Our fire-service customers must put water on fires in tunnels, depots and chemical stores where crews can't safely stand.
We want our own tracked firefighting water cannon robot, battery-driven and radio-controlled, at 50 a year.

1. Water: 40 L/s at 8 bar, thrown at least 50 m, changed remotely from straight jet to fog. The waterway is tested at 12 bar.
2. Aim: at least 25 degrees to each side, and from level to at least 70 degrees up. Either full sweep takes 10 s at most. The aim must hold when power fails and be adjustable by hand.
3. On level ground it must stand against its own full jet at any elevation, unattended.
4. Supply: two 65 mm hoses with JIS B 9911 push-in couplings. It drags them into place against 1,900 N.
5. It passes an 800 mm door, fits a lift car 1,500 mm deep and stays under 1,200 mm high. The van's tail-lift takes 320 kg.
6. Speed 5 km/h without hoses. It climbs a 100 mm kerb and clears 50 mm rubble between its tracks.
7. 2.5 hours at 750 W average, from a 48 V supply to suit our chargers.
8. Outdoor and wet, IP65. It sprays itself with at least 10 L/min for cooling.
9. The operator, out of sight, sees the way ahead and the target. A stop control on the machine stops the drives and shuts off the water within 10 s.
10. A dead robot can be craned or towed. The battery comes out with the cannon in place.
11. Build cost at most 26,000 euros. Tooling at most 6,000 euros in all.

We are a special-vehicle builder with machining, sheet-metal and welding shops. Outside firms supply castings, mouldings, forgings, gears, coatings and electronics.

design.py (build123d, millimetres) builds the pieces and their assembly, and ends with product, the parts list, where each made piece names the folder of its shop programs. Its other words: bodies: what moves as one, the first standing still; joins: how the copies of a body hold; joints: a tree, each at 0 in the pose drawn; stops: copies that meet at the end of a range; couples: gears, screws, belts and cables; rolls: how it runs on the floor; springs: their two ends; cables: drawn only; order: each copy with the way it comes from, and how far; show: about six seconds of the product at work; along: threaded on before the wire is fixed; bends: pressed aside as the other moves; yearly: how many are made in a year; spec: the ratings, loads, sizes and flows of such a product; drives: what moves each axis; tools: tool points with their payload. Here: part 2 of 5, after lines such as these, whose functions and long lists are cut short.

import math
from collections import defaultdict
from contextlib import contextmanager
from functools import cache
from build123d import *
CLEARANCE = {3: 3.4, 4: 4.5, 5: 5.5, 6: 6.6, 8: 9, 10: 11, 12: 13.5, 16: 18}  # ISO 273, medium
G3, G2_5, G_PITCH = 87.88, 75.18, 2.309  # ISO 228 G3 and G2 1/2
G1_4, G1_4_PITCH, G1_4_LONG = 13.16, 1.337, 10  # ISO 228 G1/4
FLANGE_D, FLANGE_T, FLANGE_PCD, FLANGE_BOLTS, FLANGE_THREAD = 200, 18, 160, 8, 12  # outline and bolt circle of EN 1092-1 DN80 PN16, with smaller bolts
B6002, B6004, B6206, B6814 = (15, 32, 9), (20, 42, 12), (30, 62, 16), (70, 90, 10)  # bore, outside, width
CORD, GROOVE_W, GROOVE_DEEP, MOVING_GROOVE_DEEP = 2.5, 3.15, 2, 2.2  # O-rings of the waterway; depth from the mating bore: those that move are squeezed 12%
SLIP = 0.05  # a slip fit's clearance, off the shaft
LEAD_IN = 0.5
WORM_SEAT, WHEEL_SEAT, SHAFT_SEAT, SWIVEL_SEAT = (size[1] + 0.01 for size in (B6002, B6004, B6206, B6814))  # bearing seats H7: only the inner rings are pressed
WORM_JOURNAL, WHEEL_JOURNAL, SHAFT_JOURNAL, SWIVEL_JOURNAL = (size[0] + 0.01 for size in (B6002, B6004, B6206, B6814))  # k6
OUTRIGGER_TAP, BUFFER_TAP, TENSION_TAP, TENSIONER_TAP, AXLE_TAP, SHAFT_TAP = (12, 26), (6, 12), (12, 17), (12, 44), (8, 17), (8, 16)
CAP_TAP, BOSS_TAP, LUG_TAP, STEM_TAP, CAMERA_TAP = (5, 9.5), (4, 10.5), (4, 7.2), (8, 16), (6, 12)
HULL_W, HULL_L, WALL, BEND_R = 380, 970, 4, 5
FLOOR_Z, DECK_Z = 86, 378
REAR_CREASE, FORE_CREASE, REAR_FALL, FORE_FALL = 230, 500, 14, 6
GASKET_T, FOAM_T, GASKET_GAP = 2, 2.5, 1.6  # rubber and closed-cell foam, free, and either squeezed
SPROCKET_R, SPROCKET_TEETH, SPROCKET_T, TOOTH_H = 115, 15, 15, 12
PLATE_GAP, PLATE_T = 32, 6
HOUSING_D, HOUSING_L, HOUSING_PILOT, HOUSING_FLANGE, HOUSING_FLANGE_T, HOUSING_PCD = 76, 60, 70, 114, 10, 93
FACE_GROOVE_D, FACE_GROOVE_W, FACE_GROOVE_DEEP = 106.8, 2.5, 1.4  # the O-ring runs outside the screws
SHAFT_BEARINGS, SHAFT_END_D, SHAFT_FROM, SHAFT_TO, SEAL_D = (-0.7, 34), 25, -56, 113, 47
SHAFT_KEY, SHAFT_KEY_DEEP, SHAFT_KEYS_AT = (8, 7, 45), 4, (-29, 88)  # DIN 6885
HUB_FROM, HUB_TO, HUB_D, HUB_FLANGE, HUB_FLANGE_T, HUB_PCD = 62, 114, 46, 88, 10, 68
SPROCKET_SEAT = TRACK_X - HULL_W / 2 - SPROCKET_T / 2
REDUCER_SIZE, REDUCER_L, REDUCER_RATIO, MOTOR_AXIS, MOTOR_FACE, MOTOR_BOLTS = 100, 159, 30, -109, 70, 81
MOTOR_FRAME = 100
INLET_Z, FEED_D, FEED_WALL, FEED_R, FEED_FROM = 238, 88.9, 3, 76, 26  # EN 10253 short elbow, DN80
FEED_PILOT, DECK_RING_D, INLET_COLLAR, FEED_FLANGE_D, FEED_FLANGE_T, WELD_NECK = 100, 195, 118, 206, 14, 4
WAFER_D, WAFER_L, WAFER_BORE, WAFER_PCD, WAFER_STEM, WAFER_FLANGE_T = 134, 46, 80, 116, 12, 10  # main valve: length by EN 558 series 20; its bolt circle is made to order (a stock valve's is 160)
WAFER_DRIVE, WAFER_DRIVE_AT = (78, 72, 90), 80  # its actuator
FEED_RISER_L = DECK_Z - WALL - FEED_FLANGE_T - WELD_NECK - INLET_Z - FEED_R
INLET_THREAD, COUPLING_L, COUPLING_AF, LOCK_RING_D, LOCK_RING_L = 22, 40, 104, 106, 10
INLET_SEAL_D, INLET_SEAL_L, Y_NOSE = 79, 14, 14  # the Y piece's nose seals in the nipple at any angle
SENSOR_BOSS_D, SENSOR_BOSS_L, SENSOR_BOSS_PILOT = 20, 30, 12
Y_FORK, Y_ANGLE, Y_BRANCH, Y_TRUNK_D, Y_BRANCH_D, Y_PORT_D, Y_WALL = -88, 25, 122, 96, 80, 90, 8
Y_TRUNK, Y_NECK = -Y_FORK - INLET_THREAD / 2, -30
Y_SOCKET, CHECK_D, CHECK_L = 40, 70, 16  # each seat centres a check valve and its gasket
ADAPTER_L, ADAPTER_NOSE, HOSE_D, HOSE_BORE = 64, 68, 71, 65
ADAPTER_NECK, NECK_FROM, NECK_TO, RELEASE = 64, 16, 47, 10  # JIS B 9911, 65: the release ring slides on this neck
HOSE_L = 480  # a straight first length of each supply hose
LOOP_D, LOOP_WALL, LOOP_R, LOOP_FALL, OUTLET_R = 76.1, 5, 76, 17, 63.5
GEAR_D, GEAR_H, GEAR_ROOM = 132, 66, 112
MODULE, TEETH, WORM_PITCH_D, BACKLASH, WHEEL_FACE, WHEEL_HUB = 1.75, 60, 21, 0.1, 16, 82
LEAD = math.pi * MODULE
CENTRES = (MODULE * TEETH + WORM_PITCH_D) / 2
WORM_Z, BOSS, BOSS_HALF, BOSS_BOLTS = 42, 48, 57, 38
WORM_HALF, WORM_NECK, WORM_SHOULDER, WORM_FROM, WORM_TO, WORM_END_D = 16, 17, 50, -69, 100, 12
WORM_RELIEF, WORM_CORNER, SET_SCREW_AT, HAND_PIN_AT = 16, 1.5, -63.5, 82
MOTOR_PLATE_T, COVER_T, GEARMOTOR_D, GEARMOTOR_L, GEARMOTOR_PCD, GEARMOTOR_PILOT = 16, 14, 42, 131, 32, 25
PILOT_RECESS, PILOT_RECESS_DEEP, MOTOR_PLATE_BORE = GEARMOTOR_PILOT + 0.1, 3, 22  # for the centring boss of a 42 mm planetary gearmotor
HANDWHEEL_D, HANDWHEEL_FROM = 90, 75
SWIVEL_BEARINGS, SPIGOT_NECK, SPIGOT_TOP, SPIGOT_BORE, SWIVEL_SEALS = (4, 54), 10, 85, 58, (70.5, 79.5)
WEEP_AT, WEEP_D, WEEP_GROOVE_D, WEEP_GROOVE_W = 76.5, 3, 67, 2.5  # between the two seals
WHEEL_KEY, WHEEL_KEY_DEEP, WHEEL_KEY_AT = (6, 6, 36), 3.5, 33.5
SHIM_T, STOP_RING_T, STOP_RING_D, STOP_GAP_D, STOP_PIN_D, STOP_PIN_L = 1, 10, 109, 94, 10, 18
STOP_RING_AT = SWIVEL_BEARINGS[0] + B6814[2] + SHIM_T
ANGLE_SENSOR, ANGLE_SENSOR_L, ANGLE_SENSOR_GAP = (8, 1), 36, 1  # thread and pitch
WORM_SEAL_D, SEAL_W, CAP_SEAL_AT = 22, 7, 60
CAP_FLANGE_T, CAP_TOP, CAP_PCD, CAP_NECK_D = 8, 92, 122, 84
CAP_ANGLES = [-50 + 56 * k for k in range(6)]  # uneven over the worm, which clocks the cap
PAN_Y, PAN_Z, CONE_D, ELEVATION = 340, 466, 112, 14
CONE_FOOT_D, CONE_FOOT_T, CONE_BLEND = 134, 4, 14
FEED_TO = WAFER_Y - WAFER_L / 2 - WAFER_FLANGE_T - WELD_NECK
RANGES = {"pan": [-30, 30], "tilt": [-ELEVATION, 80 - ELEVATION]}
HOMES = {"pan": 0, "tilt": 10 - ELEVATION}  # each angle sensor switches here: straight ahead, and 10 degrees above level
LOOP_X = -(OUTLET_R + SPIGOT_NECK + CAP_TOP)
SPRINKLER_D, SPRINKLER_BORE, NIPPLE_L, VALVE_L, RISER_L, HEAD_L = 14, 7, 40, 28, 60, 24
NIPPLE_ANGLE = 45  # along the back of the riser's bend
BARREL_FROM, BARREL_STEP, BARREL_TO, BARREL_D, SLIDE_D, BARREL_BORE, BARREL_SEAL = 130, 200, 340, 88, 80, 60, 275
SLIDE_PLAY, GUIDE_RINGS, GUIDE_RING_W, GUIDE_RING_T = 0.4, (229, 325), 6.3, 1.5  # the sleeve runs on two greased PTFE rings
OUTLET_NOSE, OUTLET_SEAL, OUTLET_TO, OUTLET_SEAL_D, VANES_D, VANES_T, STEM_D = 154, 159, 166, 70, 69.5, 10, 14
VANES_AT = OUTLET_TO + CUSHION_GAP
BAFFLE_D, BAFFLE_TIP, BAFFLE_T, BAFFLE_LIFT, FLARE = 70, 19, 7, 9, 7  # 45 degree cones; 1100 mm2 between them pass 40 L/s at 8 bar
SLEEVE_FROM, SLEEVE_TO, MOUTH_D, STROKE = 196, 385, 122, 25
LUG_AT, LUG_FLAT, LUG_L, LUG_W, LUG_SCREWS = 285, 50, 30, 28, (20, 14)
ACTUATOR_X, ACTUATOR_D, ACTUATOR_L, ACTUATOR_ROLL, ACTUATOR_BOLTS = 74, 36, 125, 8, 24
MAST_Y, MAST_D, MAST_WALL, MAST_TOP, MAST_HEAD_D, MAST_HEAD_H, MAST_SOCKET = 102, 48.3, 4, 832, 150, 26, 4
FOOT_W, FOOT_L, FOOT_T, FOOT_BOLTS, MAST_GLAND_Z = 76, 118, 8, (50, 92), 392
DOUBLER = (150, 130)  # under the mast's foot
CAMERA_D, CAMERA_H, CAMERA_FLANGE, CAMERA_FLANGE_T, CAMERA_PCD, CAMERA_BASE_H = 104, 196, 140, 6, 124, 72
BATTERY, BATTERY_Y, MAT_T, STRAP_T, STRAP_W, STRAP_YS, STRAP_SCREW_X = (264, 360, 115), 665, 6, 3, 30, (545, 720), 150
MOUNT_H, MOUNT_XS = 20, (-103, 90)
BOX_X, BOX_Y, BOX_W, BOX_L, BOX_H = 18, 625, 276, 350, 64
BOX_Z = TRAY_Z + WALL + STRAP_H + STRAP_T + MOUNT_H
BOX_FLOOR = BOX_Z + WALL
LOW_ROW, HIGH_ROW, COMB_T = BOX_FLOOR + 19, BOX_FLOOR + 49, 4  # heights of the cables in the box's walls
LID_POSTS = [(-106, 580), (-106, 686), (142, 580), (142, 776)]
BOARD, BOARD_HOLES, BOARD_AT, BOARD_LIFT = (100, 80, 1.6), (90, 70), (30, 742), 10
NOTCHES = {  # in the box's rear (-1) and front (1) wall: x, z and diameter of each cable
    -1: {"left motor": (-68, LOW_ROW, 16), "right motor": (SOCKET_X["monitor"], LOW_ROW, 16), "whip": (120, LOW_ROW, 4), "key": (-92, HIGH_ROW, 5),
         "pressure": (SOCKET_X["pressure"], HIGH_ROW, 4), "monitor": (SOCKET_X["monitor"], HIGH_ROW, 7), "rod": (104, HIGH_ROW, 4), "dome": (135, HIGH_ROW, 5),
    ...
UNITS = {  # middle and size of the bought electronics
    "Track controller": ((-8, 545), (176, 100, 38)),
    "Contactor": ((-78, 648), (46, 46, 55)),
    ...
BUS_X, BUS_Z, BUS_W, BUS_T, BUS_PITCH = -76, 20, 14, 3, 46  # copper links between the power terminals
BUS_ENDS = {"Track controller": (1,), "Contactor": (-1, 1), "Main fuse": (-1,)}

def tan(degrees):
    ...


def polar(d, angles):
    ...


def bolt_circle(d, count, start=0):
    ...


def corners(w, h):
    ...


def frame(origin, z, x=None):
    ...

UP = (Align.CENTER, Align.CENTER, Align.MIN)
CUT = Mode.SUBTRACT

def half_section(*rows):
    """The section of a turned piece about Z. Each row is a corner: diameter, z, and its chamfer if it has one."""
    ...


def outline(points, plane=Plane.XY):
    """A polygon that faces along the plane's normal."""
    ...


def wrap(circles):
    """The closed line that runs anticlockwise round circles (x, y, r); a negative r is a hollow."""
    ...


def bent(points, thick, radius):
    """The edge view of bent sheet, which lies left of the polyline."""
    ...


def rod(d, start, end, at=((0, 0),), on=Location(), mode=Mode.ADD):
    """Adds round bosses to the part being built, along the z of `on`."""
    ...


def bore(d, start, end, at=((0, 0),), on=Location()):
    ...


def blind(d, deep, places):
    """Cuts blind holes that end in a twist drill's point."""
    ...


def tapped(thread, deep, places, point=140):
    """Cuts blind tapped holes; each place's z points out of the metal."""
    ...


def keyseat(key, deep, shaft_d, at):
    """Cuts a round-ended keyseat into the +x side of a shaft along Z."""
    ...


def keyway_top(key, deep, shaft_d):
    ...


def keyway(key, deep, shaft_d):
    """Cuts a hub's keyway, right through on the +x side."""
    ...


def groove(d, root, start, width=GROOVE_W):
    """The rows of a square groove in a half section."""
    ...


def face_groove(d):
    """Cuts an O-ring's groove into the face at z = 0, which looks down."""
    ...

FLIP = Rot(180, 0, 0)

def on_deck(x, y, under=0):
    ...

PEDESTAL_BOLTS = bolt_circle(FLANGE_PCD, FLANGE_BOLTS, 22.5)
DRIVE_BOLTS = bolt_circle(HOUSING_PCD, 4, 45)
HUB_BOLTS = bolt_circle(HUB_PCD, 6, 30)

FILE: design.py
def make_sprocket():
    tip = SPROCKET_R + TOOTH_H
    with BuildPart() as sprocket:
        with BuildSketch() as sketch:
            Circle(SPROCKET_R)
            with PolarLocations(0, SPROCKET_TEETH, 180):
                Polygon((SPROCKET_R - 4, -12), (tip, -6), (tip, 6), (SPROCKET_R - 4, 12), align=None)
            fillet([v for v in sketch.vertices() if math.hypot(v.X, v.Y) > tip], 4)
        extrude(amount=SPROCKET_T)
        bore(42, 0, SPROCKET_T, bolt_circle(156, 8))
        bore(HUB_D + 0.3, 0, SPROCKET_T)
        bore(CLEARANCE[8], 0, SPROCKET_T, HUB_BOLTS)
    return sprocket.part


def make_sprocket_hub():
    back = SPROCKET_SEAT - HUB_FLANGE_T
    with BuildPart() as hub:
        revolve(half_section((SHAFT_END_D, HUB_FROM, LEAD_IN), (HUB_D, HUB_FROM, LEAD_IN), (HUB_D, back), (HUB_FLANGE, back, LEAD_IN), (HUB_FLANGE, SPROCKET_SEAT, LEAD_IN), (HUB_D, SPROCKET_SEAT), (HUB_D, HUB_TO, 1), (SHAFT_END_D, HUB_TO, LEAD_IN)))
        keyway(SHAFT_KEY, SHAFT_KEY_DEEP, SHAFT_END_D)
        bore(8, back, SPROCKET_SEAT, HUB_BOLTS)
    return hub.part


def make_hub_cap():
    with BuildPart() as cap:
        rod(HUB_D - 4, 0, PLATE_T)
        bore(CLEARANCE[8], 0, PLATE_T)
    return cap.part


def make_sprocket_shaft():
    end, seat, collar = SHAFT_END_D - 0.02, SHAFT_JOURNAL, (SHAFT_BEARINGS[0] + B6206[2], SHAFT_BEARINGS[1])
    with BuildPart() as shaft:
        revolve(half_section((0, SHAFT_FROM), (end, SHAFT_FROM, 1), (end, -2), (seat, -2, 1), (seat, collar[0]), (37, collar[0]), (37, collar[1]), (seat, collar[1]), (seat, HUB_FROM, 1), (end, HUB_FROM), (end, SHAFT_TO, 1), (0, SHAFT_TO)))
        for at in SHAFT_KEYS_AT:
            keyseat(SHAFT_KEY, SHAFT_KEY_DEEP, SHAFT_END_D, at)
        tapped(*SHAFT_TAP, [Pos(0, 0, SHAFT_TO)])
    return shaft.part


def bearing_housing_blank():
    shoulder = SHAFT_BEARINGS[1] + B6206[2]
    with BuildPart() as blank:
        revolve(half_section((SHAFT_SEAT, -3.5, LEAD_IN), (HOUSING_PILOT, -3.5, LEAD_IN), (HOUSING_PILOT, 0), (HOUSING_FLANGE, 0, LEAD_IN), (HOUSING_FLANGE, HOUSING_FLANGE_T, 1), (HOUSING_D, HOUSING_FLANGE_T, 1),
                             (HOUSING_D, HOUSING_L, 3), (SEAL_D, HOUSING_L, LEAD_IN), (SEAL_D, shoulder + 2), (55, shoulder + 2), (55, shoulder), (SHAFT_SEAT, shoulder)))
    return blank.part


def make_bearing_housing():
    with BuildPart() as housing:
        add(bearing_housing_blank())
        face_groove(FACE_GROOVE_D)
        bore(CLEARANCE[8], 0, HOUSING_FLANGE_T, DRIVE_BOLTS)
    return housing.part


MOTOR_PLACE = frame((MOTOR_FACE, 0, MOTOR_AXIS), (1, 0, 0), (0, 1, 0))  # on the reducer, whose output face is z = 0


def make_reducer():
    with BuildPart() as case:
        with BuildSketch():
            RectangleRounded(REDUCER_SIZE, REDUCER_SIZE, 8)
        extrude(amount=-18)
        rod(REDUCER_SIZE - 4, -70, -18)
        with BuildSketch(Plane(MOTOR_PLACE)):
            RectangleRounded(REDUCER_SIZE, 2 * (REDUCER_L + MOTOR_AXIS), 6)
        extrude(amount=-MOTOR_FACE - REDUCER_SIZE / 2)
        rod(SHAFT_SEAT - SLIP, 0, 3)
        bore(54, 0, 3)
        bore(40.1, -70, 0)
        bore(60.1, MOTOR_AXIS + 14.9, -69.9)
        bore(30.1, -MOTOR_FACE, 0, on=MOTOR_PLACE)
        bore(60, -4, 0, on=MOTOR_PLACE)
        bore(8, -15, 0, DRIVE_BOLTS)
        bore(6, -14, 0, corners(MOTOR_BOLTS, MOTOR_BOLTS), MOTOR_PLACE)
    return case.part


def make_reducer_output():
    with BuildPart() as quill:
        rod(40, -70, 0)
        rod(60, MOTOR_AXIS + 15.2, -70)
        bore(SHAFT_END_D, SHAFT_FROM, 0)
        Box(keyway_top(SHAFT_KEY, SHAFT_KEY_DEEP, SHAFT_END_D), SHAFT_KEY[0], -SHAFT_FROM, align=(Align.MIN, Align.CENTER, Align.MAX), mode=CUT)
    return quill.part


def make_reducer_input():
    with BuildPart() as quill:
        rod(30, 1 - MOTOR_FACE, -5)
        bore(16, -36, -5)
    return quill.part


def make_track_motor():
    with BuildPart() as motor:
        with BuildSketch():
            RectangleRounded(MOTOR_FRAME, MOTOR_FRAME, 6)
        extrude(amount=10)
        rod(MOTOR_FRAME, 10, 155)
        rod(MOTOR_FRAME - 8, 155, 200)  # brake and Hall sensors
        rod(60 - SLIP, -3, 0)
        bore(16.1, -3, 170)
        bore(CLEARANCE[6], 0, 10, corners(MOTOR_BOLTS, MOTOR_BOLTS))
    return motor.part


def make_track_motor_rotor():
    with BuildPart() as rotor:
        rod(16, -35, 169.9)
    return rotor.part


# ================================================================ feed

def pipe_bend(d, wall, radius, angle):
    """Starts at the origin along +z and turns toward -x."""
    with BuildPart() as pipe:
        with BuildSketch():
            Circle(d / 2)
            Circle(d / 2 - wall, mode=CUT)
        revolve(axis=Axis((-radius, 0, 0), (0, -1, 0)), revolution_arc=angle)
    return pipe.part


def make_feed_elbow():
    return pipe_bend(FEED_D, FEED_WALL, FEED_R, 90)


def make_feed_pipe():
    with BuildPart() as pipe:
        rod(FEED_D, FEED_FROM, FEED_TO)
        bore(FEED_D - 2 * FEED_WALL, FEED_FROM, FEED_TO)
    return pipe.part


SENSOR_BOSS = frame((-FEED_D / 2, 0, FEED_RISER_L / 2), (-1, 0, 0))  # on the feed riser, past the main valve


def make_feed_riser():
    with BuildPart() as pipe:
        rod(FEED_D, 0, FEED_RISER_L)
        bore(FEED_D - 2 * FEED_WALL, 0, FEED_RISER_L)
        bore(SENSOR_BOSS_PILOT + 0.2, -2 * FEED_WALL, 1, on=SENSOR_BOSS)
    return pipe.part


WAFER_BOLTS = bolt_circle(WAFER_PCD, 4, 45)


def valve_flange_blank(stock=0):
    inside, end = FEED_D - 2 * FEED_WALL, WAFER_FLANGE_T + WELD_NECK
    with BuildPart() as blank:
        revolve(half_section((inside, -stock), (WAFER_D, -stock), (WAFER_D, WAFER_FLANGE_T, LEAD_IN), (FEED_D, WAFER_FLANGE_T), (FEED_D, end), (inside, end)))
    return blank.part


def make_valve_flange():
    """Its face, z = 0, is cut square after welding, and seals on the valve's rubber liner."""
    with BuildPart() as flange:
        add(valve_flange_blank())
        bore(CLEARANCE[8], 0, WAFER_FLANGE_T, WAFER_BOLTS)
    return flange.part


def make_main_valve():
    """The water runs along z; stem and actuator lie along x."""
    with BuildPart() as valve:
        Cylinder(WAFER_D / 2, WAFER_L)
        rod(36, 0, WAFER_DRIVE_AT, on=Plane.YZ.location)
        with BuildSketch(Plane.YZ.offset(WAFER_DRIVE_AT)):
            RectangleRounded(*WAFER_DRIVE[1:], 10)
        extrude(amount=WAFER_DRIVE[0])
        bore(WAFER_BORE, -WAFER_L / 2, WAFER_L / 2)
        bore(CLEARANCE[8], -WAFER_L / 2, WAFER_L / 2, WAFER_BOLTS)
        bore(WAFER_STEM + 0.1, -WAFER_PCD / 2 - 0.1, WAFER_DRIVE_AT + 0.1, on=Plane.YZ.location)
    return valve.part


def make_main_valve_disc():
    with BuildPart() as disc:
        Sphere(WAFER_BORE / 2 - SLIP, rotation=(90, 0, 90))
        Box(WAFER_BORE, 6, WAFER_BORE, mode=Mode.INTERSECT)
        rod(WAFER_STEM, -WAFER_PCD / 2, WAFER_DRIVE_AT, on=Plane.YZ.location)
    return disc.part


def make_sensor_boss():
    top = SENSOR_BOSS_L
    with BuildPart() as boss:
        revolve(half_section((5, -2.5), (SENSOR_BOSS_PILOT, -2.5, LEAD_IN), (SENSOR_BOSS_PILOT, 0), (SENSOR_BOSS_D, 0), (SENSOR_BOSS_D, top, LEAD_IN), (G1_4, top), (G1_4, top - 13), (11.8, top - 13), (11.8, top - 17), (5, top - 17)))
    return boss.part


def make_pressure_transmitter():
    with BuildPart() as transmitter:
        rod(G1_4, -G1_4_LONG, 0)
        hexagon(22, 0, 8)
        rod(21, 8, 45)
    return transmitter.part


def make_inlet_nipple():
    """z runs forward from the rear wall's outer face."""
    collar, seal = WALL + GASKET_GAP, INLET_SEAL_L - INLET_THREAD
    with BuildPart() as nipple:
        revolve(half_section((74, seal), (INLET_SEAL_D, seal), (INLET_SEAL_D, -INLET_THREAD, 1), (G3, -INLET_THREAD, 1.5), *groove(G3, 84, -5, 5), (G3, collar), (INLET_COLLAR, collar), (INLET_COLLAR, collar + 6, 1), (FEED_D, collar + 6), (FEED_D, FEED_FROM), (FEED_D - 2 * FEED_WALL, FEED_FROM), (74, 6)))
    return nipple.part


FEED_SEAL_AT = 2.5


def make_feed_flange():
    """Lies under the deck, whose top is z = 0; its pilot seals in the pedestal, and a ring in its rebate against the deck."""
    under, rebate, pilot = -WALL - FEED_FLANGE_T, -WALL - FACE_GROOVE_DEEP, FEED_PILOT - 0.1
    weld = under - WELD_NECK
    with BuildPart() as flange:
        revolve(half_section((FEED_D - 2 * FEED_WALL, weld), (FEED_D, weld), (FEED_D, under), (FEED_FLANGE_D, under, 1), (FEED_FLANGE_D, rebate, 1), (DECK_RING_D, rebate), (DECK_RING_D, -WALL), (pilot, -WALL),
                             *groove(pilot, FEED_PILOT - 2 * GROOVE_DEEP, FEED_SEAL_AT), (pilot, 9, 1), (FEED_D - 2 * FEED_WALL, 9)))
        bore(FLANGE_THREAD, under, -WALL, PEDESTAL_BOLTS)
    return flange.part


COUPLING_D, COUPLING_RIM, COUPLING_HEX = 116, 5, 24  # the round rim covers the wall's hole


def make_inlet_coupling():
    with BuildPart() as coupling:
        revolve(half_section((G3, 0), (COUPLING_D, 0, LEAD_IN), (COUPLING_D, COUPLING_HEX, 2), (102, COUPLING_HEX), (102, COUPLING_L, 2), (G3, COUPLING_L)))
        with BuildSketch(Plane.XY.offset(COUPLING_RIM)):
            Circle(COUPLING_D)
            RegularPolygon(COUPLING_AF / 2, 6, major_radius=False, mode=CUT)
        extrude(amount=COUPLING_L, mode=CUT)
    return coupling.part


LOCK_RING_HOLES = [frame((s * LOCK_RING_D / 2, 0, LOCK_RING_L / 2), (s, 0, 0)) for s in (-1, 1)]  # for a hook spanner


def make_lock_ring():
    """Jams against the inlet coupling once the Y piece is level."""
    with BuildPart() as ring:
        revolve(half_section((G3, 0), (LOCK_RING_D, 0, 1), (LOCK_RING_D, LOCK_RING_L, 1), (G3, LOCK_RING_L)))
        blind(5, 4, LOCK_RING_HOLES)
    return ring.part


Y_PORTS = [Rot(0, s * Y_ANGLE, 0) for s in (-1, 1)]  # about the fork; the trunk runs along -z
Y_BORE = Y_BRANCH_D - 2 * Y_WALL
Y_THROAT, Y_RELIEF, Y_SEAL_AT, Y_PORT_THREAD = 66, Y_NECK - 6, 3.5 - Y_TRUNK, 17
Y_DRAIN = frame((0, -Y_TRUNK_D / 2, -12), (0, -1, 0))  # lets out the water that the check valves hold back


def y_outside(stock=0):
    """The Y piece's skin, with that much machining stock on its three ends."""
    with BuildPart() as skin:
        revolve(half_section((0, -Y_TRUNK - stock), (G3 + 2 * stock, -Y_TRUNK - stock), (G3 + 2 * stock, Y_NECK + stock), (Y_TRUNK_D, Y_NECK + (Y_TRUNK_D - G3) / 2), (Y_TRUNK_D, 6), (Y_BRANCH_D - 20, 48), (0, 48)))
        branch = Solid.revolve(half_section((0, 0), (Y_BRANCH_D, 0), (Y_BRANCH_D, Y_BRANCH - 46), (Y_PORT_D, Y_BRANCH - 34), (Y_PORT_D, Y_BRANCH + stock), (0, Y_BRANCH + stock)), 360, Axis.Z)
        add([port * Rot(0, 0, turn) * branch for port, turn in zip(Y_PORTS, (180, 0))])
    return skin.part


def y_waterway(past=1):
    """The cored passage, which runs that far past each end."""
    with BuildPart() as way:
        revolve(half_section((0, -Y_TRUNK - past), (Y_THROAT, -Y_TRUNK - past), (Y_THROAT, Y_NECK - 4), (Y_TRUNK_D - 2 * Y_WALL, Y_NECK + 10), (Y_TRUNK_D - 2 * Y_WALL, 4), (Y_BORE - 16, 42), (0, 42)))
        for port, turn in zip(Y_PORTS, (180, 0)):
            rod(Y_BORE, 0, Y_BRANCH + past, on=port * Rot(0, 0, turn))
    return way.part


def y_trunk_end():
    """The turned end of the trunk: nose with its O-ring's groove, thread and relief."""
    nose, thread_from = INLET_SEAL_D - 0.15, Y_NOSE - Y_TRUNK
    with BuildPart() as end:
        revolve(half_section((Y_THROAT, -Y_TRUNK), (nose, -Y_TRUNK, 1), *groove(nose, INLET_SEAL_D - 2 * GROOVE_DEEP, Y_SEAL_AT), (nose, thread_from), (G3, thread_from, 1.5), *groove(G3, 84, Y_RELIEF, 5),
                             (G3, Y_NECK), (Y_TRUNK_D + 14, Y_NECK + 11), (Y_THROAT, Y_NECK + 11)))
    return end.part


def y_port_end():
    """The bored end of a branch: thread, relief and the check valve's seat."""
    seat, relief = Y_BRANCH - Y_SOCKET, Y_BRANCH - Y_PORT_THREAD
    with BuildPart() as end:
        revolve(half_section((Y_BORE, seat - 2), (Y_PORT_D, seat - 2), (Y_PORT_D, Y_BRANCH), (G2_5, Y_BRANCH), (G2_5, relief), (G2_5 + 0.5, relief), (G2_5 + 0.5, relief - 5), (CHECK_D, relief - 5, LEAD_IN), (CHECK_D, seat), (Y_BORE, seat)))
    return end.part


def make_y_piece():  # the pattern's fillet in the crotch is left out
    with BuildPart() as y_piece:
        add(y_outside())
        add(y_waterway(), mode=CUT)
        socket = Pos(0, 0, Y_BRANCH - Y_SOCKET) * Solid.make_cylinder(G2_5 / 2 + 1, Y_SOCKET) - y_port_end()
        add([port * socket for port in Y_PORTS], mode=CUT)
        add(Pos(0, 0, -Y_TRUNK) * make_ring(Y_THROAT + 4, Y_TRUNK_D, Y_TRUNK + Y_NECK - 0.5) - y_trunk_end(), mode=CUT)
        bore(G1_4, -2 * Y_WALL, 1, on=Y_DRAIN)
    return y_piece.part


def make_drain_plug():
    with BuildPart() as plug:
        rod(G1_4, -Y_WALL, 2)
        hexagon(7, -3, 2, CUT)
    return plug.part


ADAPTER_IN = Y_SOCKET - CHECK_L - GASKET_GAP
SPANNER_HOLES = [frame((s * 43, 0, 8.5), (s, 0, 0)) for s in (-1, 1)]


def make_hose_adapter():
    """The male half of a 65 mm push-in hose coupling; z = 0 on the Y piece's mouth."""
    with BuildPart() as adapter:
        revolve(half_section((56, -ADAPTER_IN), (CHECK_D - 0.5, -ADAPTER_IN), (G2_5, 3 - ADAPTER_IN), (G2_5, -3), (71.5, -3), (71.5, 2), (86, 2, 1), (86, NECK_FROM, 2), (ADAPTER_NECK, NECK_FROM),
                             (ADAPTER_NECK, NECK_TO), (ADAPTER_NOSE, NECK_TO), (ADAPTER_NOSE, ADAPTER_L, 2), (56, ADAPTER_L, LEAD_IN)))
        blind(6, 4, SPANNER_HOLES)
    return adapter.part


def make_release_ring():
    """Pushed toward the hose, it lifts the claws out of the adapter's neck."""
    inside, tip = ADAPTER_NECK + 0.2, NECK_TO - RELEASE
    with BuildPart() as ring:
        revolve(half_section((inside, NECK_FROM), (80, NECK_FROM, 1), (80, NECK_FROM + 6, 1), (ADAPTER_NOSE, NECK_FROM + 6), (ADAPTER_NOSE, tip, 1), (inside, tip)))
    return ring.part


FLAP_HINGE = (3, 8)  # off the valve's axis, and above its outlet face


def make_check_valve():
    with BuildPart() as body:
        revolve(half_section((63, 0), (CHECK_D + 0.06, 0, LEAD_IN), (CHECK_D + 0.06, CHECK_L), (56, CHECK_L), (56, FLAP_HINGE[1] + 1), (63, FLAP_HINGE[1] + 1)))
        with Locations((0, 0, FLAP_HINGE[1] + 1.6)):
            Box(9, 60, CHECK_L - FLAP_HINGE[1] - 1.6, align=UP)
        bore(3.1, -33.6, 33.6, [(s * FLAP_HINGE[0], FLAP_HINGE[1]) for s in (-1, 1)], Plane.XZ.location)
    return body.part


def make_check_flap():
    with BuildPart() as flap:
        rod(59, -1, 1, [(-FLAP_HINGE[0], 0)])
        split(bisect_by=Plane.YZ)
        rod(3, -33.5, 33.5, on=Plane.XZ.location)
    return flap.part


def make_hose_coupling():
    with BuildPart() as coupling:
        revolve(half_section((ADAPTER_NOSE + 0.2, 33), (84, 33, 1), (84, 74, 3), (HOSE_BORE, 74), (HOSE_BORE, 130), (56, 130), (56, ADAPTER_L), (ADAPTER_NOSE + 0.2, ADAPTER_L),
                             *groove(ADAPTER_NOSE + 0.2, 74, NECK_TO + 0.5, -12.5)))
    return coupling.part


def make_coupling_claws():
    with BuildPart() as claws:
        revolve(half_section((72.4, 35), (74, 35), (74, 38), (ADAPTER_NOSE + 0.4, NECK_TO), (ADAPTER_NOSE - 1.2, NECK_TO), (72.4, 38)))
        with Locations(*[Pos(0, 0, 37) * Rot(0, 0, turn) for turn in (0, 60, 120)]):
            Box(80, 8, 12, align=UP, mode=CUT)
    return claws.part


def make_coupling_band():
    with BuildPart() as band:
        revolve(half_section((84, 40), (97, 40, 3), *groove(97, 93, 51, 3), (97, 65, 3), (84, 65)))
    return band.part


def make_hose_sleeve():
    with BuildPart() as sleeve:
        revolve(half_section((HOSE_D, 75), (HOSE_D + 3, 75), (HOSE_D + 3, 265), (HOSE_D, 265)))
    return sleeve.part


def make_fire_hose():
    with BuildPart() as hose:
        revolve(half_section((HOSE_BORE, 75), (HOSE_D, 75), (HOSE_D, HOSE_L), (HOSE_BORE, HOSE_L)))
    return hose.part


# ================================================================ monitor

def make_pedestal_flange():
    with BuildPart() as flange:
        revolve(half_section((FEED_PILOT, 0, 1), (FLANGE_D, 0, 1), (FLANGE_D, FLANGE_T, 2), (90, FLANGE_T, LEAD_IN), (90, 10), (FEED_PILOT, 10)))
        bore(CLEARANCE[FLANGE_THREAD], 0, FLANGE_T, PEDESTAL_BOLTS)
    return flange.part


CONE_H = PAN_Z - SPIGOT_NECK - DECK_Z - FLANGE_T


def make_pedestal_cone():
    with BuildPart() as cone:
        revolve(half_section((82, -6), (89.8, -6, LEAD_IN), (89.8, 0), (CONE_FOOT_D, 0), (CONE_FOOT_D, CONE_FOOT_T), (CONE_D, CONE_FOOT_T), (LOOP_D, CONE_H), (LOOP_D - 2 * LOOP_WALL, CONE_H)))
        fillet([e for e in cone.edges().filter_by(GeomType.CIRCLE) if abs(2 * e.radius - CONE_D) < 0.01], CONE_BLEND)
    return cone.part


SWIVEL_CLIP_AT = SWIVEL_BEARINGS[1] + B6814[2]


def make_swivel_spigot():
    """The upper O-ring holds the water. What passes it runs round a groove to the cap's weep hole, and the lower ring keeps it from the bearings."""
    seat, nose = SWIVEL_JOURNAL, B6814[0] - 0.3
    guard, seal = (groove(nose, seat - 2 * MOVING_GROOVE_DEEP, at) for at in SWIVEL_SEALS)
    with BuildPart() as spigot:
        revolve(half_section((LOOP_D - 2 * LOOP_WALL, -SPIGOT_NECK), (LOOP_D, -SPIGOT_NECK), (LOOP_D, SWIVEL_BEARINGS[0]), (seat, SWIVEL_BEARINGS[0]),
                             (seat, SWIVEL_CLIP_AT), *groove(nose, 67, SWIVEL_CLIP_AT, 2.65)[1:],  # DIN 471, 70
                             *guard, *groove(nose, WEEP_GROOVE_D, WEEP_AT - WEEP_GROOVE_W / 2, WEEP_GROOVE_W), *seal,
                             (nose, SPIGOT_TOP, 1), (SPIGOT_BORE, SPIGOT_TOP, 2), (SPIGOT_BORE, 2)))
        keyseat(WHEEL_KEY, WHEEL_KEY_DEEP, seat, WHEEL_KEY_AT)
    return spigot.part


CAP_BOLTS = polar(CAP_PCD, CAP_ANGLES)
CAP_FACE = GEAR_H + CAP_FLANGE_T
WEEP_PLACE, WEEP_DEEP = frame((-CAP_NECK_D / 2, 0, WEEP_AT), (-1, 0, 0)), 10  # on the tilt swivel it points down

def make_swivel_cap():
    plug, low = GEAR_ROOM - SLIP, SWIVEL_BEARINGS[1]
    with BuildPart() as cap:
        revolve(half_section((SWIVEL_SEAT, low, LEAD_IN), (plug, low, 1), *groove(plug, GEAR_ROOM - 2 * GROOVE_DEEP, CAP_SEAL_AT), (plug, GEAR_H), (GEAR_D, GEAR_H), (GEAR_D, CAP_FACE, LEAD_IN), (CAP_NECK_D, CAP_FACE), (CAP_NECK_D, CAP_TOP - 10), (LOOP_D, CAP_TOP - 5), (LOOP_D, CAP_TOP),
                             (LOOP_D - 2 * LOOP_WALL, CAP_TOP), (LOOP_D - 2 * LOOP_WALL, SPIGOT_TOP + 1), (B6814[0], SPIGOT_TOP + 1), (B6814[0], SWIVEL_CLIP_AT + 4, 1), (85, SWIVEL_CLIP_AT + 4), (85, SWIVEL_CLIP_AT + 0.2), (SWIVEL_SEAT, SWIVEL_CLIP_AT + 0.2)))
        bore(CLEARANCE[5], GEAR_H, CAP_FACE, CAP_BOLTS)
        bore(WEEP_D, -WEEP_DEEP, 1, on=WEEP_PLACE)
    return cap.part


WORM_PLACE = frame((0, -CENTRES, WORM_Z), (1, 0, 0), (0, 1, 0))  # z toward the handwheel, x toward the wheel
BOSS_SCREWS = corners(BOSS_BOLTS, BOSS_BOLTS)
STOP_PIN_PLACE, SENSOR_PLACE = (frame((s * GEAR_D / 2, 0, STOP_RING_AT + STOP_RING_T / 2), (s, 0, 0)) for s in (1, -1))
STOP_PIN_SEAT, GEAR_WALL = STOP_PIN_D - 0.03, (GEAR_D - GEAR_ROOM) / 2
GREASE_PLACE = frame((0, -CENTRES - BOSS / 2, WORM_Z), (0, -1, 0))


def gear_housing_outline():
    with BuildSketch() as plan:
        Circle(GEAR_D / 2)
        Rectangle(2 * BOSS_HALF, CENTRES + BOSS / 2, align=(Align.CENTER, Align.MAX))
        fillet([v for v in plan.vertices() if -CENTRES < v.Y < -1], 12)
    return plan.face().outer_wire()


def make_gear_housing():
    with BuildPart() as housing:
        extrude(Pos(0, 0, GEAR_H) * Face(gear_housing_outline()), BOSS, dir=(0, 0, -1))
        rod(GEAR_D, 0, GEAR_H - BOSS)
        floor = SWIVEL_BEARINGS[0] + B6814[2] - 1
        revolve(half_section((0, 0), (LOOP_D + 0.9, 0), (LOOP_D + 0.9, 3), (85, 3), (85, SWIVEL_BEARINGS[0]), (SWIVEL_SEAT, SWIVEL_BEARINGS[0]), (SWIVEL_SEAT, floor, LEAD_IN), (GEAR_ROOM, floor),
                             (GEAR_ROOM, GEAR_H - LEAD_IN), (GEAR_ROOM + 2 * LEAD_IN, GEAR_H), (0, GEAR_H)), mode=CUT)
        bore(WORM_SEAT, -BOSS_HALF, BOSS_HALF, on=WORM_PLACE)
        chamfer([e for e in housing.edges().filter_by(GeomType.CIRCLE) if abs(e.radius - WORM_SEAT / 2) < 0.01], LEAD_IN)
        tapped(*CAP_TAP, [Pos(x, y, GEAR_H) for x, y in CAP_BOLTS])
        tapped(*BOSS_TAP, [WORM_PLACE * end * Pos(x, y, BOSS_HALF) for end in (Location(), FLIP) for x, y in BOSS_SCREWS])
        for d, place in ((STOP_PIN_SEAT, STOP_PIN_PLACE), (ANGLE_SENSOR[0], SENSOR_PLACE), (6, GREASE_PLACE)):
            bore(d, -GEAR_WALL - 2, 1, on=place)
    return housing.part


def stop_ring(low, high, home):
    """Keyed under the worm wheel. The ends of its gap meet the housing's stop pin; opposite, a step in its rim passes the angle sensor at home.

    The sensor tells at any time on which side of home the joint stands, and the motor's encoder counts from the step. Bore and key play, the cut edge
    and the sensor's drift shift that point by 0.8 degrees in all. A broken lead reads as the low side.
    """
    def rim(angle, d=STOP_RING_D):
        return polar(d, [angle])[0]

    def flank(d, angle, side):
        return polar(d, [angle + side * math.degrees(math.asin(STOP_PIN_D / d))])[0]

    middle, first, last = (low + high) / 2, 166 + low, 180 + home
    with BuildPart() as ring:
        with BuildSketch():
            with BuildLine():
                ThreePointArc(flank(STOP_GAP_D, low, -1), polar(STOP_GAP_D, [middle])[0], flank(STOP_GAP_D, high, 1))
                Line(flank(STOP_GAP_D, high, 1), flank(STOP_RING_D, high, 1))
                ThreePointArc(flank(STOP_RING_D, high, 1), rim(middle + 90), rim(first))
                Line(rim(first), rim(first, STOP_GAP_D))
                ThreePointArc(rim(first, STOP_GAP_D), rim((first + last) / 2, STOP_GAP_D), rim(last, STOP_GAP_D))
                Line(rim(last, STOP_GAP_D), rim(last))
                ThreePointArc(rim(last), rim(middle + 270), flank(STOP_RING_D, low, -1))
                Line(flank(STOP_RING_D, low, -1), flank(STOP_GAP_D, low, -1))
            make_face()
        extrude(amount=STOP_RING_T)
        bore(B6814[0] + 0.2, 0, STOP_RING_T)
        keyway((WHEEL_KEY[0] + 0.1, *WHEEL_KEY[1:]), WHEEL_KEY_DEEP, B6814[0])
    return ring.part


def make_pan_stop_ring():
    return stop_ring(*RANGES["pan"], HOMES["pan"])


def make_tilt_stop_ring():
    return stop_ring(*RANGES["tilt"], HOMES["tilt"])


SENSOR_IN = (GEAR_D - STOP_RING_D) / 2 - ANGLE_SENSOR_GAP


def make_angle_sensor():
    with BuildPart() as sensor:
        rod(ANGLE_SENSOR[0], 0, ANGLE_SENSOR_L)
    return sensor.part


def make_v_ring():
    """Its lip runs on the housing's underside: it keeps water out, and lets spent grease go."""
    with BuildPart() as ring:
        revolve(half_section((LOOP_D - 1.6, -9), (86, -9), (86, -5), (80, -4.5), (88, -0.8), (88, 0), (86, 0), (LOOP_D - 1.6, -4)))
    return ring.part


BEARING_PROUD = WORM_SHOULDER + B6002[2] - BOSS_HALF + 0.1  # each worm bearing pilots its cover
GEARMOTOR_SCREWS = bolt_circle(GEARMOTOR_PCD, 4, 45)
KEY_HOLE = frame((-BOSS / 2, 0, -SET_SCREW_AT - BOSS_HALF), (-1, 0, 0))  # for the set screw's key; tapped and plugged


def boss_cover(thick):
    with BuildPart() as cover:
        with BuildSketch():
            RectangleRounded(BOSS, BOSS, 4)
        extrude(amount=thick)
        bore(B6002[1], 0, BEARING_PROUD)
        bore(CLEARANCE[4], 0, thick, BOSS_SCREWS)
    return cover.part


def make_worm_cover():
    with BuildPart() as cover:
        add(boss_cover(COVER_T))
        bore(24, 0, 4)
        bore(WORM_END_D + 0.5, 0, COVER_T)
        bore(WORM_SEAL_D, COVER_T - SEAL_W, COVER_T)
    return cover.part


def make_motor_plate():
    with BuildPart() as plate:
        add(boss_cover(MOTOR_PLATE_T))
        bore(MOTOR_PLATE_BORE, 0, MOTOR_PLATE_T)
        bore(PILOT_RECESS, MOTOR_PLATE_T - PILOT_RECESS_DEEP, MOTOR_PLATE_T)
        bore(CLEARANCE[4], 0, MOTOR_PLATE_T, GEARMOTOR_SCREWS)
        bore(8, 0, MOTOR_PLATE_T - 6, GEARMOTOR_SCREWS)
        bore(6, -BOSS / 2, 0, on=KEY_HOLE)
    return plate.part


WORM_TIP, WORM_ROOT = WORM_PITCH_D + 2 * MODULE, WORM_PITCH_D - 2.5 * MODULE


def worm_blank():
    tip, journal, step = WORM_TIP, WORM_JOURNAL, WORM_SHOULDER + B6002[2] + 1
    with BuildPart() as worm:
        revolve(half_section((0, WORM_FROM), (journal, WORM_FROM, LEAD_IN), (journal, -WORM_SHOULDER), (WORM_NECK, -WORM_SHOULDER), *groove(WORM_NECK, WORM_RELIEF, -WORM_HALF - 12, 12)[:2],
                             (WORM_RELIEF, -WORM_HALF, WORM_CORNER), (tip, -WORM_HALF, 2), (tip, WORM_HALF, 2), (WORM_RELIEF, WORM_HALF, WORM_CORNER), *groove(WORM_NECK, WORM_RELIEF, WORM_HALF, 12)[2:],
                             (WORM_NECK, WORM_SHOULDER), (journal, WORM_SHOULDER), (journal, step, LEAD_IN), (WORM_END_D - SLIP, step), (WORM_END_D - SLIP, WORM_TO, LEAD_IN), (0, WORM_TO)).rotate(Axis.Z, 90))
        bore(8, WORM_FROM, WORM_FROM + 20)
    return worm.part


def make_worm():
    gap = [(d / 2, s * (LEAD / 4 + (d - WORM_PITCH_D) / 2 * tan(20))) for d, s in ((WORM_ROOT, -1), (WORM_TIP + 0.6, -1), (WORM_TIP + 0.6, 1), (WORM_ROOT, 1))]
    turn = Solid.sweep(outline(gap, Plane.XZ), Wire([Edge.make_helix(LEAD, LEAD, WORM_PITCH_D / 2)]), is_frenet=True)
    with BuildPart() as worm:
        add(worm_blank())
        for k in range(-4, 4):
            add(Pos(0, 0, k * LEAD) * turn, clean=False, mode=CUT)
        bore(4, 0, WORM_NECK, on=frame((0, 0, SET_SCREW_AT), (-1, 0, 0)))
        bore(4, -WORM_END_D, WORM_END_D, on=frame((0, 0, HAND_PIN_AT), (1, 0, 0)))
    return worm.part


def tooth_gap(z):
    """The gap that the worm's thread sweeps in the wheel's plane z, on the +x side."""
    def flank(side, reach):
        r = math.hypot(reach, z)
        along = side * ((LEAD / 2 + BACKLASH) / 2 - (r - WORM_PITCH_D / 2) * tan(20)) + MODULE / 2 * math.atan2(z, reach)
        slope = -side * tan(20) * reach / r - MODULE / 2 * z / r ** 2
        contact = (WORM_PITCH_D / 2 - reach) / slope
        return Vector(CENTRES - reach, contact, z).rotate(Axis.Z, math.degrees(2 * (along - contact) / (MODULE * TEETH)))

    root, tip = math.sqrt((WORM_TIP / 2 + MODULE / 4) ** 2 - z ** 2), WORM_ROOT / 2 - abs(z) / 8
    left, right = ([flank(side, reach) for reach in (root, (root + tip) / 2, tip)] for side in (-1, 1))
    return Wire([Edge.make_three_point_arc(*left), Edge.make_line(left[2], right[2]), Edge.make_three_point_arc(*right[::-1]), Edge.make_line(right[0], left[0])])


def make_worm_wheel():
    """Its throated teeth wrap the worm and touch it along lines; z = 0 is the worm's plane."""
    low, high, half, rim = STOP_RING_AT + STOP_RING_T - WORM_Z, SWIVEL_BEARINGS[1] - WORM_Z, WHEEL_FACE / 2, MODULE * (TEETH + 3)
    gap = Solid.make_loft([tooth_gap((half + 0.2) * k / 3) for k in range(-3, 4)])
    with BuildPart() as wheel:
        revolve(half_section((SWIVEL_JOURNAL + SLIP, low, LEAD_IN), (WHEEL_HUB, low, 1), (WHEEL_HUB, -half), (rim, -half), (rim, half), (WHEEL_HUB, half), (WHEEL_HUB, high, 1), (SWIVEL_JOURNAL + SLIP, high, LEAD_IN)))
        Torus(CENTRES, WORM_PITCH_D / 2 - MODULE, mode=CUT)
        add([Rot(0, 0, 360 * (k + 0.5) / TEETH) * gap for k in range(TEETH)], clean=False, mode=CUT)
        keyway(WHEEL_KEY, WHEEL_KEY_DEEP, B6814[0])
    return wheel.part


HANDWHEEL_WINDOWS = (24, bolt_circle(48, 5))


def make_handwheel():
    rim = WORM_TO - 9
    with BuildPart() as wheel:
        revolve(half_section((WORM_END_D, HANDWHEEL_FROM, LEAD_IN), (22, HANDWHEEL_FROM, LEAD_IN), (22, rim), (HANDWHEEL_D, rim), (HANDWHEEL_D, rim + 11), (HANDWHEEL_D - 14, rim + 11, 1.5), (HANDWHEEL_D - 16, rim + 5), (WORM_END_D, rim + 5)))
        fillet([e for e in wheel.edges().filter_by(GeomType.CIRCLE) if e.radius > HANDWHEEL_D / 2 - 0.1], 3)
        bore(HANDWHEEL_WINDOWS[0], rim, rim + 5, HANDWHEEL_WINDOWS[1])
        bore(4, -12, 12, on=frame((0, 0, HAND_PIN_AT), (1, 0, 0)))
    return wheel.part


def make_gearmotor():
    with BuildPart() as motor:
        revolve(half_section((0, -GEARMOTOR_L), (GEARMOTOR_D, -GEARMOTOR_L, 2), *groove(GEARMOTOR_D, 41, -118, 1), *groove(GEARMOTOR_D, 41, -51, 1), (GEARMOTOR_D, 0, 0.5), (GEARMOTOR_PILOT, 0), (GEARMOTOR_PILOT, 2.5, LEAD_IN), (8.1, 2.5), (8.1, -20), (0, -20)))
        bore(4, -8, 0, GEARMOTOR_SCREWS)
    return motor.part


def make_gearmotor_shaft():
    with BuildPart() as shaft:
        rod(7.98, -19.9, 22)
        with Locations((-4, 0, 6)):
            Box(2, 8, 16, align=UP, mode=CUT)
    return shaft.part


SPRINKLER_TAP = Pos(-LOOP_R, 0) * Rot(0, 90 - NIPPLE_ANGLE, 0) * Pos(0, 0, LOOP_R + LOOP_D / 2)


def make_riser_bend():
    with BuildPart() as riser:
        add(pipe_bend(LOOP_D, LOOP_WALL, LOOP_R, 90))
        bore(SPRINKLER_BORE, -2 * LOOP_WALL, 1, on=SPRINKLER_TAP)
    return riser.part


def make_loop_pipe():
    with BuildPart() as pipe:
        rod(LOOP_D, LOOP_R, -LOOP_X)
        bore(LOOP_D - 2 * LOOP_WALL, LOOP_R, -LOOP_X)
    return pipe.part


def make_return_bend():
    return pipe_bend(LOOP_D, LOOP_WALL, LOOP_R, 180)


def make_outlet_elbow():
    return pipe_bend(LOOP_D, LOOP_WALL, OUTLET_R, 90)


def pipe_end(at, way):
    """The rows of a G1/4 male end at z = at that points along way, from its shoulder to its tip."""
    shoulder = at - way * (G1_4_LONG + 2)
    return [(SPRINKLER_D, shoulder), (11, shoulder), (11, shoulder + way * 2.5), (G1_4, shoulder + way * 2.5), (G1_4, at, 1), (SPRINKLER_BORE, at)]


def make_sprinkler_nipple():
    with BuildPart() as nipple:
        revolve(half_section((SPRINKLER_BORE, -SPRINKLER_D), (SPRINKLER_D, -SPRINKLER_D), *pipe_end(NIPPLE_L, 1)))
        split(bisect_by=Plane(Rot(0, 90 - NIPPLE_ANGLE, 0)))  # mitred to sit on the bend
    return nipple.part


def make_sprinkler_riser():
    with BuildPart() as riser:
        revolve(half_section(*pipe_end(0, -1)[::-1], *pipe_end(RISER_L, 1)))
    return riser.part


def make_sprinkler_head():
    """Three slanted ports spin the water in a chamber under the orifice."""
    with BuildPart() as head:
        revolve(half_section((G1_4, 0), (16.5, 0), (16.5, HEAD_L, 2), (6, HEAD_L), (3.2, HEAD_L - 1.4), (3.2, 21.5), (11, 19), (11, 17), (0, 17), (0, 14), (G1_4, 14)))
        hexagon(17, 2, 10)
        bore(G1_4, 0, 14)
        for turn in (0, 120, 240):
            bore(3.2, -3.2, 3.2, on=Rot(0, 0, turn) * Pos(3, 0, 15.5) * Rot(35, 0, 0))
    return head.part


def make_sprinkler_valve():
    with BuildPart() as valve:
        Box(20, 20, VALVE_L, align=UP)
        rod(22, 10, 42, on=frame((0, 0, VALVE_L / 2), (1, 0, 0)))
        bore(5, 0, VALVE_L)
        bore(G1_4, 0, G1_4_LONG)
        bore(G1_4, VALVE_L - G1_4_LONG, VALVE_L)
    return valve.part


# ================================================================ nozzle

BRACKET_AT = BARREL_FROM - WALL
BAFFLE_AT = BARREL_TO - FLARE + (BAFFLE_D - BARREL_BORE) / 2 + BAFFLE_LIFT


def make_outlet_nipple():
    nose = OUTLET_SEAL_D - 0.15
    with BuildPart() as nipple:
        revolve(half_section((BARREL_BORE, OUTLET_R + 20), (LOOP_D - 2 * LOOP_WALL, OUTLET_R), (LOOP_D, OUTLET_R), (LOOP_D, BRACKET_AT - 12), (84, BRACKET_AT - 6), (84, BRACKET_AT), (G2_5, BRACKET_AT), *groove(G2_5, 71.5, BARREL_FROM, 5),
                             (G2_5, OUTLET_NOSE - 3), (nose, OUTLET_NOSE), *groove(nose, OUTLET_SEAL_D - 2 * GROOVE_DEEP, OUTLET_SEAL), (nose, OUTLET_TO, LEAD_IN), (BARREL_BORE, OUTLET_TO)))
    return nipple.part


def make_nozzle_barrel():
    slide, seat = SLIDE_D - SLIDE_PLAY, VANES_AT + VANES_T
    rear, front = (groove(slide, SLIDE_D - 2 * GUIDE_RING_T, at, GUIDE_RING_W) for at in GUIDE_RINGS)
    with BuildPart() as barrel:
        revolve(half_section((G2_5, BARREL_FROM), (BARREL_D, BARREL_FROM, 1), (BARREL_D, BARREL_STEP, 1), (slide, BARREL_STEP), *rear, *groove(slide, SLIDE_D - 2 * MOVING_GROOVE_DEEP, BARREL_SEAL), *front, (slide, BARREL_TO, 1),
                             (BARREL_BORE, BARREL_TO, FLARE), (BARREL_BORE, seat), (OUTLET_SEAL_D, seat), (OUTLET_SEAL_D, OUTLET_NOSE, 1), (G2_5 + 0.5, OUTLET_NOSE), (G2_5 + 0.5, OUTLET_NOSE - 5), (G2_5, OUTLET_NOSE - 5)))
    return barrel.part


LUG_HOLES = [frame((LUG_FLAT, s * LUG_SCREWS[1] / 2, LUG_AT + LUG_SCREWS[0]), (1, 0, 0)) for s in (-1, 1)]


def make_pattern_sleeve():
    skirt, bell = BARREL_STEP + STROKE + 1, LUG_AT + LUG_L + 2
    with BuildPart() as sleeve:
        revolve(half_section((BARREL_D + 0.6, SLEEVE_FROM), (98, SLEEVE_FROM, 2), *groove(98, 95, 262, 4), (98, LUG_AT - 1), (106, LUG_AT - 1, 1), *groove(106, 98, bell - 1, 4), (115, SLEEVE_TO - 13), (MOUTH_D, SLEEVE_TO - 13, 1.5), (MOUTH_D, SLEEVE_TO, 2),
                             (108, SLEEVE_TO), (SLIDE_D, SLEEVE_TO - 17), (SLIDE_D, skirt, 1), (BARREL_D + 0.6, skirt)))
        with Locations((LUG_FLAT, 0, LUG_AT - 2)):
            Box(10, 60, LUG_L + 4, align=(Align.MIN, Align.CENTER, Align.MIN), mode=CUT)
        tapped(*LUG_TAP, LUG_HOLES)
    return sleeve.part


def make_nozzle_vanes():
    with BuildPart() as vanes:
        with BuildSketch():
            Circle(VANES_D / 2)
            Circle(BARREL_BORE / 2 - 1, mode=CUT)
            Circle(10)
            with PolarLocations(BARREL_BORE / 4 + 1, 3, 90):
                Rectangle(BARREL_BORE / 2, 7.5)
        extrude(amount=VANES_T)
        bore(8.4, 0, VANES_T)
    return vanes.part


STEM_FROM, STEM_TO = VANES_AT + VANES_T, BAFFLE_AT - 5


def make_baffle_stem():
    with BuildPart() as stem:
        rod(STEM_D, STEM_FROM, STEM_TO)
        chamfer(stem.edges().filter_by(GeomType.CIRCLE), LEAD_IN)
        tapped(*STEM_TAP, [Pos(0, 0, STEM_TO), Pos(0, 0, STEM_FROM) * FLIP])
    return stem.part


def make_baffle():
    foot, socket = BAFFLE_AT - (BAFFLE_D - BAFFLE_TIP) / 2, STEM_D + 0.1
    with BuildPart() as baffle:
        revolve(half_section((socket, foot, LEAD_IN), (BAFFLE_TIP, foot), (BAFFLE_D, BAFFLE_AT), (BAFFLE_D, BAFFLE_AT + BAFFLE_T, 1), (CLEARANCE[8], BAFFLE_AT + BAFFLE_T), (CLEARANCE[8], STEM_TO), (socket, STEM_TO)))
    return baffle.part


ACTUATOR_SCREWS = [(0, s * ACTUATOR_BOLTS / 2) for s in (-1, 1)]


def make_actuator_bracket():
    with BuildPart() as bracket:
        extrude(Face(wrap([(0, 0, BARREL_D / 2), (ACTUATOR_X, 0, ACTUATOR_D / 2 + 2)])), WALL, dir=(0, 0, 1))
        bore(G2_5 + 0.3, 0, WALL)
        bore(9, 0, WALL, [(ACTUATOR_X, 0)])
        bore(CLEARANCE[4], 0, WALL, ACTUATOR_SCREWS, Pos(ACTUATOR_X, 0))
    return bracket.part


def make_sleeve_lug():
    with BuildPart() as lug:
        extrude(Plane.XZ * bent([(LUG_FLAT, LUG_AT + LUG_L), (LUG_FLAT, LUG_AT), (ACTUATOR_X + 11, LUG_AT)], WALL, BEND_R), LUG_W / 2, both=True)
        bore(CLEARANCE[6], LUG_AT, LUG_AT + WALL, [(ACTUATOR_X, 0)])
        for hole in LUG_HOLES:
            bore(CLEARANCE[4], 0, WALL, on=hole)
    return lug.part


def make_nozzle_actuator():
    with BuildPart() as case:
        revolve(half_section((0, 0), (ACTUATOR_D, 0, 1), (ACTUATOR_D, 85), (ACTUATOR_D + 6, 88), (ACTUATOR_D + 6, ACTUATOR_L, 3), (12.1, ACTUATOR_L), (12.1, 95 - STROKE), (0, 95 - STROKE)))
        bore(4, 0, 10, ACTUATOR_SCREWS)
    return case.part


def make_actuator_rod():
    tip = LUG_AT - BARREL_FROM
    with BuildPart() as ram:
        rod(12, 95, tip)
        bore(6, tip - 14, tip)
    return ram.part


# ================================================================ mast and camera

MAST_BASE = (on_deck(0, MAST_Y) * Pos(0, 0, FOOT_T)).position
MAST_L = MAST_TOP - MAST_HEAD_H + MAST_SOCKET - MAST_BASE.Z
CAMERA_SCREWS = bolt_circle(CAMERA_PCD, 4)
CAMERA_TILT_Z = CAMERA_H - CAMERA_D / 2


def make_mast_foot():
    with BuildPart() as foot:
        with BuildSketch():
            RectangleRounded(FOOT_W, FOOT_L, 4)
        extrude(amount=FOOT_T)
        bore(CLEARANCE[8], 0, FOOT_T, corners(*FOOT_BOLTS))
    return foot.part


def make_mast_doubler():
    """Welded under the deck; it spreads the mast's moment and takes its screws."""
    with BuildPart() as doubler:
        with BuildSketch():
            RectangleRounded(*DOUBLER, 15)
        extrude(amount=FOOT_T)
        bore(8, 0, FOOT_T, corners(*FOOT_BOLTS))
    return doubler.part


def make_mast_tube():
    with BuildPart() as tube:
        rod(MAST_D, -MAST_D, MAST_L)
        bore(MAST_D - 2 * MAST_WALL, -MAST_D, MAST_L)
        split(bisect_by=Plane(Rot(REAR_FALL, 0, 0)))
        bore(12, 0, MAST_D, on=frame((0, 0, MAST_GLAND_Z - MAST_BASE.Z), (1, 0, 0)))
    return tube.part


def make_mast_head():
    with BuildPart() as head:
        revolve(half_section((MAST_D + 0.4, 0, LEAD_IN), (MAST_HEAD_D, 0, 2), (MAST_HEAD_D, MAST_HEAD_H, 1), (104, MAST_HEAD_H), (100, 9), (36, 9), (36, MAST_SOCKET), (MAST_D + 0.4, MAST_SOCKET)))
        tapped(*CAMERA_TAP, [Pos(x, y, MAST_HEAD_H) for x, y in CAMERA_SCREWS], point=118)
    return head.part


def make_camera_base():
    with BuildPart() as base:
        revolve(half_section((0, 0), (CAMERA_FLANGE, 0, 1.5), (CAMERA_FLANGE, CAMERA_FLANGE_T, 1), (CAMERA_D, CAMERA_FLANGE_T, 3), (CAMERA_D, CAMERA_BASE_H, 1), (40.1, CAMERA_BASE_H), (40.1, CAMERA_BASE_H - 30), (0, CAMERA_BASE_H - 30)))
        bore(CLEARANCE[6], 0, CAMERA_FLANGE_T, CAMERA_SCREWS)
    return base.part


def make_camera_dome():
    with BuildPart() as dome:
        rod(CAMERA_D, CAMERA_BASE_H + 0.5, CAMERA_H)
        fillet(dome.edges().sort_by(Axis.Z)[-1], CAMERA_D / 2 - 4)
        rod(40, CAMERA_BASE_H - 30, CAMERA_BASE_H + 1)
        extrude(Plane.YZ * Face(wrap([(0, CAMERA_TILT_Z, 40), (70, CAMERA_TILT_Z - 10, 40), (70, CAMERA_TILT_Z + 70, 40)])), 25, both=True, mode=CUT)
        bore(16.1, -35.1, 35.1, [(0, CAMERA_TILT_Z)], Plane.YZ.location)
    return dome.part


def make_camera_head():
    with BuildPart() as head:
        rod(78, -24.5, 24.5, on=Plane.YZ.location)
        rod(16, -35, 35, on=Plane.YZ.location)
        rod(34, -48, 0, on=Plane.XZ.location)
        bore(28, -48, -45, on=Plane.XZ.location)
    return head.part


# ================================================================ electrics

def unit_screws(name):
    w, l, _ = UNITS[name][1]
    return corners(w - 10, l - 10)[::1 if name == "Track controller" else 2]  # the controller lies on heat paste: the box is its heat sink


def terminals(name):
    """A unit's M6 power terminals, from its middle."""
    (x, _), (_, length, _) = UNITS[name]
    return [(BUS_X - x, side * (length / 2 - 8)) for side in BUS_ENDS.get(name, ())]


def motor_sockets():
    """On the track controller's rear face."""
    (x, _), (_, length, _) = UNITS["Track controller"]
    return [frame((NOTCHES[-1][f"{side} motor"][0] - x, -length / 2, LOW_ROW - BOX_FLOOR), (0, -1, 0)) for side in ("left", "right")]


BOX_TAPS = [(x + u, y + v) for name, ((x, y), _) in UNITS.items() for u, v in unit_screws(name)] + [(BOARD_AT[0] + u, BOARD_AT[1] + v) for u, v in corners(*BOARD_HOLES)] + LID_POSTS
BOX_MOUNTS = [(x, y) for y in STRAP_YS for x in MOUNT_XS]


def cut_notches(side, plane, thick, play, slit=None):
    """Each is open to the top, so that a cable is laid in with its plug on."""
    with BuildSketch(plane, mode=Mode.PRIVATE) as notches:
        for x, z, d in NOTCHES[side].values():
            with Locations((x, z - BOX_Z)):
                Circle(d / 2 + play)
                Rectangle(slit or d + 2 * play, BOX_H, align=(Align.CENTER, Align.MIN))
    extrude(notches.sketch, thick, both=True, mode=CUT)


def make_electronics_box():
    relief = WALL + BEND_R + 1
    with BuildPart() as box:
        for plane, across, along in ((Plane.XZ, BOX_W, BOX_L), (Plane.YZ, BOX_L, BOX_W)):
            walls = bent([(-across / 2, BOX_H), (-across / 2, 0), (across / 2, 0), (across / 2, BOX_H)], WALL, BEND_R)
            extrude(Pos(BOX_X, BOX_Y) * (plane * walls), along / 2 - relief, both=True)
        bore(3, 0, WALL, BOX_TAPS)
        bore(7, 0, WALL, BOX_MOUNTS)
        for side in NOTCHES:
            cut_notches(side, Plane.XZ.offset(-BOX_Y - side * BOX_L / 2), WALL + 1, 2)
    return box.part


def cable_comb(side):
    """A rubber strip on the box's wall that grips the cables clear of the metal."""
    with BuildPart() as comb:
        with Locations((BOX_X, BOX_H)):
            Box(BOX_W - 22, BOX_H - 10, COMB_T, align=(Align.CENTER, Align.MAX, Align.MIN))
        cut_notches(side, Plane.XY, COMB_T, 0.1, slit=2)
    return comb.part


def make_rear_cable_comb():
    return cable_comb(-1)


def make_front_cable_comb():
    return cable_comb(1)


def make_bus_bar():
    with BuildPart() as bar:
        with BuildSketch():
            SlotCenterToCenter(BUS_PITCH, BUS_W)
        extrude(amount=BUS_T)
        bore(7, 0, BUS_T, [(s * BUS_PITCH / 2, 0) for s in (-1, 1)])
    return bar.part
